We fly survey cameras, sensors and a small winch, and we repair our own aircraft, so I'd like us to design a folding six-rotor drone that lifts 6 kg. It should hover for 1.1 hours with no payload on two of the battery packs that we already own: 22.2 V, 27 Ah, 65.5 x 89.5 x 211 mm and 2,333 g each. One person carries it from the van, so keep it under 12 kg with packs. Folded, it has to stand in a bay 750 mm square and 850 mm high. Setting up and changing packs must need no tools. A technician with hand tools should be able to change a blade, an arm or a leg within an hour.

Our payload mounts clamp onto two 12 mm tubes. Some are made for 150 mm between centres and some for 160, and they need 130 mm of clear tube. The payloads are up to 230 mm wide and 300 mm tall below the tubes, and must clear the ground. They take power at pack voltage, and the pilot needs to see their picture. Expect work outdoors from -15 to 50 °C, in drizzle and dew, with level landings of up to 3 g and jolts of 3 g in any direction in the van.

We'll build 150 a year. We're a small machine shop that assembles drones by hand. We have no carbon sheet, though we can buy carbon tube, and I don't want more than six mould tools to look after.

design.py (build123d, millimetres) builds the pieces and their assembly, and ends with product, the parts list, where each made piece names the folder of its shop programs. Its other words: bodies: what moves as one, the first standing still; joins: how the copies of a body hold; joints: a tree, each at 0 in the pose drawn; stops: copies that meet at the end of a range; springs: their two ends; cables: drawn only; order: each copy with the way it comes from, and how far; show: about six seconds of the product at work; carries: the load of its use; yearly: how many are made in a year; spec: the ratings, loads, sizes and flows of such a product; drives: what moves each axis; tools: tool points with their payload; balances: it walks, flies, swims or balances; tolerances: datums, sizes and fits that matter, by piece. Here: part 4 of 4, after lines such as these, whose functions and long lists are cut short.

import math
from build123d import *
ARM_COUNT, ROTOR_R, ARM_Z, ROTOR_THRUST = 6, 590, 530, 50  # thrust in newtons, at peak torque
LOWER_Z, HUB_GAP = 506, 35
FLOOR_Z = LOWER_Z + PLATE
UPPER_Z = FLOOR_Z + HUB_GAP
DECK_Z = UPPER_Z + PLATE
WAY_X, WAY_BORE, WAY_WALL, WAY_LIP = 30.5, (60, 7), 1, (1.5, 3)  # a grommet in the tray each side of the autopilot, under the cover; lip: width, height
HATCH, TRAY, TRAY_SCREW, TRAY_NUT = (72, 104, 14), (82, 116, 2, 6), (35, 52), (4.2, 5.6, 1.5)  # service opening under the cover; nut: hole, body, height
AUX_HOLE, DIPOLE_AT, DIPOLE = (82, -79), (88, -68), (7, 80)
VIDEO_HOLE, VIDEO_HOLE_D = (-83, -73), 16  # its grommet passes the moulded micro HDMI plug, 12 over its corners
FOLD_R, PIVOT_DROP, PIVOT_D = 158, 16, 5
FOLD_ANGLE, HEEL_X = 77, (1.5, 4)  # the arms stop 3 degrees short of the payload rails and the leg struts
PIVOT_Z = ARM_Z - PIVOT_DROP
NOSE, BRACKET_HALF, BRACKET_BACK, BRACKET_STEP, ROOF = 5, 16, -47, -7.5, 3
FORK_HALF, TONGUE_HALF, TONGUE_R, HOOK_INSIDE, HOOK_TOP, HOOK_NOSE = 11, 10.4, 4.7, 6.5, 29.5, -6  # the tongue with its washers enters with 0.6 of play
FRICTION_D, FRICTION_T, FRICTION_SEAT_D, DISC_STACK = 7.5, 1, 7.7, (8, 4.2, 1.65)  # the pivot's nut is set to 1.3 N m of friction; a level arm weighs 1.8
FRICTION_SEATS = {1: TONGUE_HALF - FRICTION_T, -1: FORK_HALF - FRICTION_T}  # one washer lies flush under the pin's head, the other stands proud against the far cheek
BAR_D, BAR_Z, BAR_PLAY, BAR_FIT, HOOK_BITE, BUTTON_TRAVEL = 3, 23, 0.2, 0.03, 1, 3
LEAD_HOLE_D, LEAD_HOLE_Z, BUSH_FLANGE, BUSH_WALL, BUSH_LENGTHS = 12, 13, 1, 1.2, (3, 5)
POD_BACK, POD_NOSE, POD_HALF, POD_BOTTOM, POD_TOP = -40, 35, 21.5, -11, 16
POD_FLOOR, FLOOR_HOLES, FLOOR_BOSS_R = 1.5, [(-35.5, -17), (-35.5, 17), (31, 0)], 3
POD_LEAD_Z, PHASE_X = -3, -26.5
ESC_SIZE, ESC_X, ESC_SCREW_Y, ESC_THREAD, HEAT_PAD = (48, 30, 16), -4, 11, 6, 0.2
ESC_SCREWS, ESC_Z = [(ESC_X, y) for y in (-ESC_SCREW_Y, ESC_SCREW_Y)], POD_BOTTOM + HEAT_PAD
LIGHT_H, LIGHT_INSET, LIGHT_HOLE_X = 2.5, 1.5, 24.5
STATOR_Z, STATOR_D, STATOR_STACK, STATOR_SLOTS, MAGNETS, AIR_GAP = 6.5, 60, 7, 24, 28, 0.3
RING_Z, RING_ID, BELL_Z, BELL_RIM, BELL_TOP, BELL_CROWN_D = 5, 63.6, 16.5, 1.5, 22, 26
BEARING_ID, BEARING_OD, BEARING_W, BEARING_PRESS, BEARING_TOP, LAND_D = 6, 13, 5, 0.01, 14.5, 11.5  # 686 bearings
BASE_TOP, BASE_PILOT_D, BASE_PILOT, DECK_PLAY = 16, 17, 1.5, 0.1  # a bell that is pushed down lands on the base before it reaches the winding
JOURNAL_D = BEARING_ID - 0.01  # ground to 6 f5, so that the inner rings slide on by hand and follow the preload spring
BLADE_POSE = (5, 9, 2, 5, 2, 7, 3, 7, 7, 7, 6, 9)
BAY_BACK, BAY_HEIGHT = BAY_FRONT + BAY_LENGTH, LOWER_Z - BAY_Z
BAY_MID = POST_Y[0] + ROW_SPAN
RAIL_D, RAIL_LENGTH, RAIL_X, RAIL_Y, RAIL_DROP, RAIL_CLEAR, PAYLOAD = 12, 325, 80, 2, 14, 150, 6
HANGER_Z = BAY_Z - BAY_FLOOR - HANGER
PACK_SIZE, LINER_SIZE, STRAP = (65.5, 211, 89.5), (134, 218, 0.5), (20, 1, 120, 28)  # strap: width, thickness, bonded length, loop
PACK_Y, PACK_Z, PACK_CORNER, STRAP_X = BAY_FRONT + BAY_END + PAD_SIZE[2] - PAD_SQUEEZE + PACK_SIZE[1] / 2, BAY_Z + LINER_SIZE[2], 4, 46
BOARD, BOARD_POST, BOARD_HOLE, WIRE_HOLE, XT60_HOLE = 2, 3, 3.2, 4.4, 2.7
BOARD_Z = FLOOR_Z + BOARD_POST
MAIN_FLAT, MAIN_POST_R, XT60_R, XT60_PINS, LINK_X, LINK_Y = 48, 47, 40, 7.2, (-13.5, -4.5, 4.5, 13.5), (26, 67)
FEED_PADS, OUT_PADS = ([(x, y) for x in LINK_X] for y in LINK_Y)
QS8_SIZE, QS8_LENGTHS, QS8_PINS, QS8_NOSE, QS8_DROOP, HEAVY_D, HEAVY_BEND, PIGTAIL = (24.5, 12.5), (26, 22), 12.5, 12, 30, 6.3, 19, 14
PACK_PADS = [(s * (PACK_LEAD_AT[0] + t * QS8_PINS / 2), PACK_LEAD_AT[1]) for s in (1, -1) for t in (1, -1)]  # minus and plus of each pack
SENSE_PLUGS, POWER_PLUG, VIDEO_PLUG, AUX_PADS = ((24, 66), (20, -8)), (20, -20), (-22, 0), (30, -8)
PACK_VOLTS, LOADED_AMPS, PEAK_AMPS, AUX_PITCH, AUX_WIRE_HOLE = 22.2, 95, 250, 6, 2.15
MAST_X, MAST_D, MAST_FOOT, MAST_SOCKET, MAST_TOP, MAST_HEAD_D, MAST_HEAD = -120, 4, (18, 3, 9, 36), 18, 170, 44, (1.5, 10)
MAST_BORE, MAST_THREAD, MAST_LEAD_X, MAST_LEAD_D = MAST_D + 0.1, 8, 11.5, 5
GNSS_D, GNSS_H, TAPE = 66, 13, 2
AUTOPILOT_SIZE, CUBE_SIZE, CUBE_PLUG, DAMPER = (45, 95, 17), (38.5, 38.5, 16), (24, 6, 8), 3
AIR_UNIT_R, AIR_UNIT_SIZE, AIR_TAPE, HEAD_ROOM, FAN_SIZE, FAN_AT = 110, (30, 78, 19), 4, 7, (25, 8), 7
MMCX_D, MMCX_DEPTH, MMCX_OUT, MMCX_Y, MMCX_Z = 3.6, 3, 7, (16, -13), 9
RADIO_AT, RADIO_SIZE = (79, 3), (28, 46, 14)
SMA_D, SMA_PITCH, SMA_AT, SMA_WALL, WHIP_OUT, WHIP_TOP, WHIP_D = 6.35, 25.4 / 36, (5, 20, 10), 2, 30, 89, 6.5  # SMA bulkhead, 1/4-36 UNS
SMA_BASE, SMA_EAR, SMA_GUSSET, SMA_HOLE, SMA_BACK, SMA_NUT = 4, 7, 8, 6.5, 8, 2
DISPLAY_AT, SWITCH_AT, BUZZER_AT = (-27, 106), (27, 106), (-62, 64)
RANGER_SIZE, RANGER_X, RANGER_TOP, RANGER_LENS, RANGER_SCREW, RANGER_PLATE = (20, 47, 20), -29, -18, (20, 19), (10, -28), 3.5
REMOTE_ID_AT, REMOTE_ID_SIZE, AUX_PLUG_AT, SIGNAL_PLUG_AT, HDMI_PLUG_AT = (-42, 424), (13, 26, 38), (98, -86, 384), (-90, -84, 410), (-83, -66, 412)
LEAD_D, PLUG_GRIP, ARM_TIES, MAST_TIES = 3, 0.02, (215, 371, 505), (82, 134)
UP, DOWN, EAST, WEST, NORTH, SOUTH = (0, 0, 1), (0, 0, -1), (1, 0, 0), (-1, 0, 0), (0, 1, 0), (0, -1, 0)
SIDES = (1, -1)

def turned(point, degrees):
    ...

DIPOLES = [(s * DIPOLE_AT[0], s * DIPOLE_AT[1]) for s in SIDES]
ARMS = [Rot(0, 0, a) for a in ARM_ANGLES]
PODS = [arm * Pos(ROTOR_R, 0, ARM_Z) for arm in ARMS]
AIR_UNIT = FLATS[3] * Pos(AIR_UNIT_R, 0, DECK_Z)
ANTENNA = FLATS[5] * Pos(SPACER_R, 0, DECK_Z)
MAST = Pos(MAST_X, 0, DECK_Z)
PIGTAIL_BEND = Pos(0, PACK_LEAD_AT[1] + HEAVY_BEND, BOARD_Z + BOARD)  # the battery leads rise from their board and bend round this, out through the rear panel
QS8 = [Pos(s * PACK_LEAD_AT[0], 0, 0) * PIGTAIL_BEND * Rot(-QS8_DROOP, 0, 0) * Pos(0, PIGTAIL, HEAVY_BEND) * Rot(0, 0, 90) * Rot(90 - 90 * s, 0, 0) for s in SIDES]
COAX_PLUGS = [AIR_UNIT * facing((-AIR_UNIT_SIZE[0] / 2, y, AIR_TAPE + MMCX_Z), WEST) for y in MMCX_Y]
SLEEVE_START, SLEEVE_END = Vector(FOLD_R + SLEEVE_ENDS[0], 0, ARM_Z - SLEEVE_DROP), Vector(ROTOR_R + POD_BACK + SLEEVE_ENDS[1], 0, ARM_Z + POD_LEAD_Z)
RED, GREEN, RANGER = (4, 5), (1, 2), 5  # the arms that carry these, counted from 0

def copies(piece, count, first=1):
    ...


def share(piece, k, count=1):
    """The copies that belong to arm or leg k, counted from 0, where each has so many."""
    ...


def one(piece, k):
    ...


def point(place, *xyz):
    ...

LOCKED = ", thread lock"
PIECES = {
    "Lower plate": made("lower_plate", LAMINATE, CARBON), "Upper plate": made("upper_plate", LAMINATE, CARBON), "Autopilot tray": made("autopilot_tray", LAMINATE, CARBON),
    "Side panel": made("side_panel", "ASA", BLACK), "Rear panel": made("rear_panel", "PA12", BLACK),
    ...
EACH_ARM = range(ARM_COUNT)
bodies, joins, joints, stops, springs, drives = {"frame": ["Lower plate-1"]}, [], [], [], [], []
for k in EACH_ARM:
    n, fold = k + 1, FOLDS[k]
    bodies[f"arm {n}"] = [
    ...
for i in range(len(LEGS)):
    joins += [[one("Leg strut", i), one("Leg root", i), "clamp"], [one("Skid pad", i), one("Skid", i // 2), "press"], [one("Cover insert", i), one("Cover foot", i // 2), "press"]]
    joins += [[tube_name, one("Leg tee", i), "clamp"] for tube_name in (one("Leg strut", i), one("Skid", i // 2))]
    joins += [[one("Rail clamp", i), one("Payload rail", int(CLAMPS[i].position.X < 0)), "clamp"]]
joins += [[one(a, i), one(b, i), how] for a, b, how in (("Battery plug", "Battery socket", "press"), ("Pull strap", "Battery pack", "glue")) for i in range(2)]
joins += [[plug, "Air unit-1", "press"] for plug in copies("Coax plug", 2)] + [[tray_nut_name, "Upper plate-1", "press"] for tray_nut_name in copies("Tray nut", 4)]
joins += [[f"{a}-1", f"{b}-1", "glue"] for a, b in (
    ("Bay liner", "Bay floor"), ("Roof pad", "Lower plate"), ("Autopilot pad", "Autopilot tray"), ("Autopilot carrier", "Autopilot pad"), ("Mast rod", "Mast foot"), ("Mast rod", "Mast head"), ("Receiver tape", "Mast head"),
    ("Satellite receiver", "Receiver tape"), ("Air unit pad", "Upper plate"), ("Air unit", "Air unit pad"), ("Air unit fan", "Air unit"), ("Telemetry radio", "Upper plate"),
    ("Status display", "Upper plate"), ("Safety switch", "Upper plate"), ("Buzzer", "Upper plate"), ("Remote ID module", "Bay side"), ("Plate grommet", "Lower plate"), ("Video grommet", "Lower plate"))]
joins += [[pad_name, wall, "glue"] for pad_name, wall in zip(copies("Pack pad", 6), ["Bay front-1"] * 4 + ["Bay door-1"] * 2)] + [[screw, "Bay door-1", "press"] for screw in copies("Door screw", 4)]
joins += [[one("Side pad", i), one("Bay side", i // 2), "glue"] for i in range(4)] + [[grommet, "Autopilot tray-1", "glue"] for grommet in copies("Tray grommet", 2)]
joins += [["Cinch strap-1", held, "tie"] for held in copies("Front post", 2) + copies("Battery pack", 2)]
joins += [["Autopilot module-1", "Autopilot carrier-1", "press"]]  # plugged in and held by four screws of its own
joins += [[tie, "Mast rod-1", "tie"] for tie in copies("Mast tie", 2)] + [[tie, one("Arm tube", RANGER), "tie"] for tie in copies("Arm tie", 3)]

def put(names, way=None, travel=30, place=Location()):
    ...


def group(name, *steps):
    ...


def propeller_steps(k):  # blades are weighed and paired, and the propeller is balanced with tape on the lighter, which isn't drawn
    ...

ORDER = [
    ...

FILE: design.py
    group("antenna mount", put("Antenna bracket-1"), put("Antenna socket-1", WEST, 20, ANTENNA), put("Antenna nut-1", EAST, 15, ANTENNA)),
    group("feet", put("Upper plate-1"), put(copies("Tray nut", 4), DOWN), put(copies("Cover foot", 2), UP), put(["Cover insert-1", "Cover insert-2"], NORTH, 10), put(["Cover insert-3", "Cover insert-4"], SOUTH, 10),
          put(copies("Cover strip", 2), UP), put(copies("Foot bolt", 4), UP), put(copies("Foot nut", 4), DOWN), put("Mast foot-1", UP), put(f"Mast screw{LOCKED}-1", DOWN),
          put("@antenna mount", UP), put(copies("Antenna bracket bolt", 2), UP), put(copies("Antenna bracket nut", 2), DOWN)),
    put("@feet", UP), put(copies(f"Upper plate screw{LOCKED}", 32), UP), put(copies(f"Spacer screw{LOCKED}", 4), UP), put(copies("Spacer nut", 2), UP), put("Whip antenna-1", EAST, 15, ANTENNA),
    put(["Air unit pad-1", "Telemetry radio-1", "Status display-1", "Safety switch-1", "Buzzer-1"], UP),
    put("Air unit-1", UP), put("Air unit fan-1", UP), put(copies("Coax plug", 2), WEST, 10, AIR_UNIT),
    *({"put": [one("Link antenna", i)], "path": [[0, 0, -10], [s * 100, 0, 0]]} for i, s in enumerate(SIDES)),
    group("autopilot", put("Autopilot tray-1"), put(copies("Tray grommet", 2), UP), put("Autopilot pad-1", UP), put("Autopilot carrier-1", UP), put("Autopilot module-1", UP)),  # the hub's leads are plugged in and drawn through its grommets before it shuts the hatch
    put("@autopilot", UP), put(copies(f"Tray screw{LOCKED}", 4), UP),
    put("Mast rod-1", UP), put("Mast head-1", UP), put("Receiver tape-1", UP), put("Satellite receiver-1", UP), {"put": copies("Mast tie", 2), "in_place": "tied"},
    put("Remote ID module-1", EAST, 10), put("Auxiliary plug-1", DOWN), put(["Payload signal plug-1", "Payload video plug-1"], WEST, 10),
    put("Cover-1", UP, 50), put(share(f"Cover screw{LOCKED}", 0, 2), NORTH, 10), put(share(f"Cover screw{LOCKED}", 1, 2), SOUTH, 10),
    *(step for k in EACH_ARM for step in propeller_steps(k)),
    *(step for i in range(2) for step in (group(f"pack {i + 1}", put(one("Battery pack", i)), put(one("Pull strap", i), UP)), put(f"@pack {i + 1}", NORTH, 230))),
    {"put": ["Cinch strap-1"], "in_place": "threaded"},  # it stays round the posts; its ends hang out at the rear while the packs are changed
    group("door", put("Bay door-1"), put(copies("Pack pad", 2, 5), SOUTH), put(copies("Door screw", 4), NORTH, 15)), put("@door", NORTH),
    put(copies("Battery plug", 2), EAST, 20, QS8[0])]


def lead(d, finish, *legs):
    """A cable through its points; each leg is a body, the place that its points are counted from, and the points."""
    spots = [(body, Vector(point(place, *p))) for body, place, *points in legs for p in points]
    runs = [(b[1] - a[1]).normalized() for a, b in zip(spots, spots[1:])]
    ways = [runs[0], *((a + b).normalized() for a, b in zip(runs, runs[1:])), runs[-1]]
    return {"d": d, "finish": finish, "through": [[body, [round(v, 2) for v in p], [round(v, 3) for v in way]] for (body, p), way in zip(spots, ways)]}


# 22.2 V, 95 A loaded by the budget but nearer 110 A by the mass estimate, which makes 110 x (50 / 27.2)^1.5 = 274 A at full thrust: two packs, 8 AWG, a QS8 plug each (150 A), battery board (surge clamp, shunt), two 8 AWG a pole, distribution board.
#   From there, 14 AWG through each XT60 plug, fold and tube to a 60 A controller, and three 14 AWG phases to its motor (26 A loaded, limited to 48 A); a fused lead to the auxiliary plug.
# 5 V, 3 A: converter on the distribution board, to the autopilot, which feeds receiver, rangefinder, telemetry radio, remote ID, display, safety switch and buzzer.
# 12 V, 1 A: second converter, to the air unit and its fan. 5 V, 0.1 A: each controller, to its navigation light.
# The air unit has the pilot's sticks and stop switch from two 2.4 GHz antennas, one each side of the bay, and the payload's video by an HDMI lead; the whip is the telemetry radio's.
# Each controller takes a PWM lead from the autopilot; the safety switch and the transmitter's stop switch cut those signals. The motors have no brake or encoder.
# A light's, radio's or sensor's cores are drawn as one cable; its small plugs, the bullet plugs at the controllers and the ties behind the plate's grommets are left out
RED_WIRE, BLACK_WIRE = "red rubber", "black rubber"
WORLD, BOARD_TOP, CARRIER_X, LOW = Location(), BOARD_Z + BOARD, AUTOPILOT_SIZE[0] / 2, DECK_Z + 5
LEAD_Z, ESC_BACK, ESC_TOP = PIVOT_Z + LEAD_HOLE_Z, ESC_X - ESC_SIZE[0] / 2, ESC_Z + ESC_SIZE[2]
PORT_Z, OVER_LIP = DECK_Z + 15, DECK_Z + TRAY[2] + WAY_LIP[1] + 2


def from_autopilot(side, y):
    """Out of the carrier's side and down through the tray's grommet."""
    r = WAY_X - CARRIER_X
    return [(side * (CARRIER_X + r * math.sin(a)), y, PORT_Z - r * (1 - math.cos(a))) for a in map(math.radians, (0, 15, 45, 75, 90))] + [(side * WAY_X, y, UPPER_Z)]


def from_deck(y, sweep):
    """Along the deck, where water drips off, under the cover's left skirt, up over the grommet's lip and down at y; it comes in at a slant, from sweep further along Y."""
    return [(-54, y + sweep, DECK_Z + 2.5), (-45, y + 0.8 * sweep, DECK_Z + 4.5), (-38, y + 0.55 * sweep, OVER_LIP + 4), (-WAY_X - 1.5, y + 0.2 * sweep, OVER_LIP + 3), (-WAY_X, y, DECK_Z + 2), (-WAY_X, y, UPPER_Z)]


def through_arm(k, y, rise):
    """From the hub through the fold, and in the sleeve under the cross bolt and through the pod's grommet to the controller."""
    return [("frame", ARMS[k], (FOLD_R - 17, y, LEAD_Z + rise - 1), (FOLD_R - 9, y, LEAD_Z + rise - 1)),
            (f"arm {k + 1}", ARMS[k], (FOLD_R + 9, y, LEAD_Z + rise - 1), *[(x, y, z + rise) for x, z in (
                (SLEEVE_START.X, SLEEVE_START.Z), (SLEEVE_START.X + 10, SLEEVE_START.Z), (SLEEVE_END.X - 10, SLEEVE_END.Z), (ROTOR_R + ESC_BACK, SLEEVE_END.Z))])]


CABLES = []  # each arm's leads lie in a loop in the hub, which pays out the 20 mm that the fold takes; the pod's grommet grips their sleeve, so they don't slide in the arm
for k, (side, y, bow) in enumerate(((1, 18, (42, 19)), (1, 24, (38, 32)), (-1, 26, (-38, 33)), (-1, 21, (-42, 21)), (-1, -26, (-38, -34)), (1, -26, (38, -34)))):
    for s, colour in zip(SIDES, (RED_WIRE, BLACK_WIRE)):
        slack = ("frame", ARMS[k], (XT60_R + 24, s * XT60_PINS / 2, BOARD_TOP + 4), (XT60_R + 27, s * XT60_PINS / 2, BOARD_TOP + 4), (XT60_R + 51, s * 2.5, UPPER_Z - 4), (XT60_R + 77, s * 1.8, FLOOR_Z + 6))
        CABLES.append(lead(3.4, colour, slack, *through_arm(k, s * 1.75, -0.7)))
    way_in = (1, -1, 1, -1, -1, 1)[k]
    CABLES.append(lead(1.8, "white rubber", ("frame", WORLD, *from_autopilot(side, y), (*bow, UPPER_Z - 9)), ("frame", ARMS[k], (88, 14 * way_in, FLOOR_Z + 6), (FOLD_R + BRACKET_BACK + 3, 5 * way_in, UPPER_Z - 5)), *through_arm(k, 0, 2)))
    CABLES += [lead(3.6, BLACK_WIRE, (f"arm {k + 1}", PODS[k], *[(PHASE_X + x, y, z) for z in (ESC_TOP, POD_TOP + STATOR_Z - 2.6)])) for x, y in (turned((2.2, 0), a) for a in (0, 120, 240))]
    CABLES.append(lead(1.2, RED_WIRE, (f"arm {k + 1}", PODS[k], (ESC_X + ESC_SIZE[0] / 2, 0, POD_BOTTOM + 6), (LIGHT_HOLE_X - 1.3, 0, POD_BOTTOM + 4.7), (LIGHT_HOLE_X, 0, POD_BOTTOM + 1.5), (LIGHT_HOLE_X, 0, POD_BOTTOM - POD_FLOOR))))
for (x, _), colour in zip(PACK_PADS, (BLACK_WIRE, RED_WIRE) * 2):
    bend = lambda *angles: [(x, -HEAVY_BEND * math.cos(math.radians(a)), HEAVY_BEND * math.sin(math.radians(a))) for a in angles]
    slope = PIGTAIL_BEND * Rot(-QS8_DROOP, 0, 0)
    CABLES.append(lead(HEAVY_D, colour, ("frame", PIGTAIL_BEND, *bend(0, 30, 60, 90)), ("frame", slope, (x, 0, HEAVY_BEND), (x, PIGTAIL, HEAVY_BEND))))
    CABLES.append(lead(HEAVY_D, colour, ("frame", slope * Pos(0, PIGTAIL + sum(QS8_LENGTHS), 0), *bend(90, 120, 150, 180, 210, 240)),
                       ("frame", WORLD, (x, BAY_BACK + 30, LOWER_Z - 35), (x, BAY_BACK + 6, LOWER_Z - 22), (x, PACK_Y + PACK_SIZE[1] / 2, LOWER_Z - 21))))
for (x, y0), (_, y1), colour in zip(FEED_PADS, OUT_PADS, (BLACK_WIRE, BLACK_WIRE, RED_WIRE, RED_WIRE)):
    CABLES.append(lead(HEAVY_D, colour, ("frame", WORLD, *[(x, (y0 + y1) / 2 - (y1 - y0) / 2 * math.cos(math.radians(a)), BOARD_TOP + (y1 - y0) / 2 * math.sin(math.radians(a))) for a in range(0, 181, 30)])))
(HOLE_X, HOLE_Y), (VIDEO_X, VIDEO_Y) = AUX_HOLE, VIDEO_HOLE
CABLES += [
    lead(2.5, BLACK_WIRE, ("frame", WORLD, (*SENSE_PLUGS[0], BOARD_TOP), (23, 56, BOARD_TOP + 16), (20, 4, BOARD_TOP + 16), (*SENSE_PLUGS[1], BOARD_TOP))),  # current signal
    lead(3, BLACK_WIRE, ("frame", WORLD, *from_autopilot(1, -8), (38, -10, 535), (56, -17, 528), (66, -28, 516), (60, -41, 513), (48, -39, 522), (37, -30, 530), (24, -22, 526), (*POWER_PLUG, BOARD_TOP))),  # autopilot's supply, with a drip loop beyond the board
    lead(2.5, BLACK_WIRE, ("frame", WORLD, (*VIDEO_PLUG, BOARD_TOP), (-25, -3, 525), (-36, -14, 529), (-48, -36, 522), (-61, -42, 513), (-69, -30, 516), (-58, -18, 528), (-38, -14, 536), *from_deck(-13, -20)[::-1],
                           (-66, -39, DECK_Z + 3), (-75, -45, DECK_Z + 8)), ("frame", AIR_UNIT, (-AIR_UNIT_SIZE[0] / 2, 2, AIR_TAPE + MMCX_Z))),  # air unit's supply, likewise
    lead(2.5, BLACK_WIRE, ("frame", WORLD, (-CARRIER_X, -6, PORT_Z), (-36, -7, OVER_LIP + 3), (-47, -8, LOW), (-62, -10, LOW - 2), (-78, -13, 555)), ("frame", AIR_UNIT, (-AIR_UNIT_SIZE[0] / 2, -23, 12))),  # air unit's data
    lead(1.8, BLACK_WIRE, ("frame", WORLD, (*DIPOLES[0], FLOOR_Z + SMA_BACK), (87, -68, 527), (72, -68, 536), (0, -66, 537), (-24, -38, 533), (-30, -27, 537), *from_deck(-22, -22)[:0:-1], (-51, -45, DECK_Z + 3), (-55, -51, DECK_Z + 7)),
         ("frame", COAX_PLUGS[0], (0, 0, MMCX_OUT + 5), (0, 0, MMCX_OUT))),  # link antenna
    lead(1.8, BLACK_WIRE, ("frame", WORLD, (*DIPOLES[1], FLOOR_Z + SMA_BACK), (-86, 66, 527), (-76, 54, 537), (-44, 12, 531), (-32, -4, 534), *from_deck(-8.5, -14)[::-1], (-66, -25, DECK_Z + 4)),
         ("frame", COAX_PLUGS[1], (0, 0, MMCX_OUT + 5), (0, 0, MMCX_OUT))),  # link antenna
    lead(3, BLACK_WIRE, ("frame", AIR_UNIT, (-AIR_UNIT_SIZE[0] / 2, 8, 8), (-24, 7, 6), (-36, 6, 2.5)),
         ("frame", WORLD, *from_deck(-18, -24)[1:], (-37, -23, 534), (-58, -46, 533), (VIDEO_X + 9, VIDEO_Y + 5, 526), (VIDEO_X + 2, VIDEO_Y - 1, FLOOR_Z + 3), (VIDEO_X + 2, VIDEO_Y - 1, LOWER_Z - 6), (*HDMI_PLUG_AT[:2], HDMI_PLUG_AT[2] + 18))),  # payload video
    lead(1.2, RED_WIRE, ("frame", AIR_UNIT, (0, FAN_AT - FAN_SIZE[0] / 2, 27), (0, FAN_AT - 18, 26.5), (0, FAN_AT - 22, AIR_TAPE + AIR_UNIT_SIZE[2]))),  # fan
    lead(LEAD_D, BLACK_WIRE, ("frame", MAST, (MAST_LEAD_X, 0, MAST_TOP + TAPE), (MAST_LEAD_X, 0, MAST_TOP - 4), (6, 0, MAST_TOP - 19), (3.5, 0, MAST_TIES[1] + 3), (3.5, 0, MAST_TIES[1] - 3), (3.5, 0, MAST_TIES[0] + 3), (3.5, 0, MAST_TIES[0] - 3), (7, 0, MAST_FOOT[3] + 6), (20, 0, 17), (50, 0, 4), (75, 0, 4.5), (86, 0, 10), (-MAST_X - CARRIER_X, 0, 15))),  # satellite receiver
    lead(LEAD_D, BLACK_WIRE, (f"arm {RANGER + 1}", ARMS[RANGER], (ROTOR_R + RANGER_X - RANGER_SIZE[0] / 2, 0, ARM_Z - 25), (ARM_TIES[2] + 16, 0, ARM_Z - 20), (ARM_TIES[2] + 2, 0, ARM_Z - 14), (ARM_TIES[2] - 2, 0, ARM_Z - 14), (440, 0, ARM_Z - 19),
                              (ARM_TIES[1] + 2, 0, ARM_Z - 14), (ARM_TIES[1] - 2, 0, ARM_Z - 14), (ARM_TIES[0] + 2, 0, ARM_Z - 14), (ARM_TIES[0] - 2, 0, ARM_Z - 14), (197, 12, ARM_Z - 19), (172, 24, PIVOT_Z - 4)),
         ("frame", WORLD, (98, -112, 500), (90, -92, 492), (HOLE_X + 1.2, HOLE_Y - 2.3, LOWER_Z - 3), (HOLE_X + 1.2, HOLE_Y - 2.3, FLOOR_Z + 4), (76, -68, 528), (60, -42, 538), (39, -19, 536), *from_autopilot(1, -14)[::-1])),  # rangefinder
    lead(4, "#5a1418 rubber", ("frame", WORLD, (*AUX_PADS, BOARD_TOP), (35, -6, 526), (48, -4, 531), (72, -16, 529), (83, -62, 530), (HOLE_X + 1.3, HOLE_Y + 1.7, FLOOR_Z + 3), (HOLE_X + 1.3, HOLE_Y + 1.7, LOWER_Z - 6), (87, -80, 440), (*AUX_PLUG_AT[:2], AUX_PLUG_AT[2] + 8))),  # auxiliary power
    lead(2, BLACK_WIRE, ("frame", WORLD, *from_autopilot(1, -20), (38, -25, 538), (56, -46, 539), (72, -70, 525), (HOLE_X - 2.7, HOLE_Y, FLOOR_Z + 4), (HOLE_X - 2.7, HOLE_Y, LOWER_Z - 6), (80, -58, 465), (80, -56, REMOTE_ID_AT[1] + REMOTE_ID_SIZE[1] / 2))),  # remote ID
    lead(2.5, BLACK_WIRE, ("frame", WORLD, *from_autopilot(-1, 8), (-38, 2, 538), (-70, -36, 539), (-82, -64, 526), (VIDEO_X - 2, VIDEO_Y + 1, FLOOR_Z + 4), (VIDEO_X - 2, VIDEO_Y + 1, LOWER_Z - 6), (*SIGNAL_PLUG_AT[:2], SIGNAL_PLUG_AT[2] + 14))),  # payload signal
    lead(3, BLACK_WIRE, ("frame", WORLD, (CARRIER_X, 0, PORT_Z), (36, 0, OVER_LIP + 3), (47, 0, LOW), (RADIO_AT[0] - RADIO_SIZE[0] / 2, 0, LOW))),  # telemetry radio
    lead(2, BLACK_WIRE, ("frame", WORLD, (82, RADIO_AT[1] - RADIO_SIZE[1] / 2, 556), (84, -26, 556.5), (91, -30.5, 557)), ("frame", ANTENNA, (SMA_AT[0] - 8, *SMA_AT[1:]))),  # antenna
    *[lead(2, BLACK_WIRE, ("frame", WORLD, (s * 18, AUTOPILOT_SIZE[1] / 2, LOW + 2), (s * 25, 62, LOW - 1), (s * 27, 80, LOW - 2), (s * 27, 101, LOW - 2))) for s in SIDES],  # safety switch and display
    lead(1.5, BLACK_WIRE, ("frame", WORLD, (-CARRIER_X, 40, LOW + 2), (-48, 41, LOW - 1), (-58, 50, LOW - 2), (BUZZER_AT[0] + 1, BUZZER_AT[1] - 8, LOW - 2)))]  # buzzer


def all_six(joint, value):
    return {f"{joint} {k + 1}": value for k in EACH_ARM}


def blades_to(angle):
    """Both blades of every propeller, folded so far from straight out."""
    return {f"blade {i // 2 + 1}{'ab'[i % 2]}": SIDES[i % 2] * (angle - pose) for i, pose in enumerate(BLADE_POSE)}


product = {
    "name": "Heavy-lift folding hexacopter drone",
    "yearly": 150,
    "pieces": PIECES, "bodies": bodies, "joins": joins, "joints": joints, "stops": stops, "springs": springs, "drives": drives, "order": ORDER,
    "balances": True,
    "tools": [{"on": one("Payload rail", i), "at": [s * RAIL_X, BAY_MID, HANGER_Z - RAIL_DROP], "payload_kg": PAYLOAD / 2} for i, s in enumerate(SIDES)],
    "carries": [{"on": copies("Payload rail", 2), "newtons": round(9.81 * PAYLOAD)}],
    "cables": CABLES,
    "tolerances": {"Motor base": {"features": [{"at": [0, 0, z], "size": "JS6"} for z in (BEARING_W / 2 - BASE_PILOT, BEARING_TOP - BEARING_W / 2)]},
                   "Motor bell": {"features": [{"at": [0, 0, (BELL_Z + BELL_TOP) / 2], "size": "H6"}]},
                   "Motor shaft": {"features": [{"at": [JOURNAL_D / 2, 0, BEARING_TOP / 2], "size": "h5", "ra": 0.4}]},
                   "Fold bracket": {"features": [{"at": [0, s * FORK_HALF, LEAD_HOLE_Z], "place": 0.05} for s in SIDES]},
                   "Arm socket": {"features": [{"at": [0, s * FRICTION_SEATS[s], (PIVOT_D + FRICTION_SEAT_D) / 4], "place": 0.05} for s in SIDES]}},
    "show": [{"move": blades_to(0), "seconds": 0.3}, {"move": all_six("rotor", 2160), "seconds": 2.5, "steady": True},
             {"move": blades_to(90), "seconds": 0.8}, {"move": all_six("button", BUTTON_TRAVEL), "seconds": 0.2},
             {"move": all_six("fold", FOLD_ANGLE - 5), "seconds": 1.2}, {"move": all_six("fold", 0), "seconds": 1}, {"move": {**all_six("button", 0), **blades_to(0)}, "seconds": 0.6}],
    "spec": {"grams": 9566, "volts": PACK_VOLTS, "watts": 1050, "run_hours": 1.1, "use": "outdoor", "celsius": [-15, 50], "rpm": 3500,
             "loads": [{"on": "Propeller hub-1", "newtons": ROTOR_THRUST, "way": list(UP)}]},
}
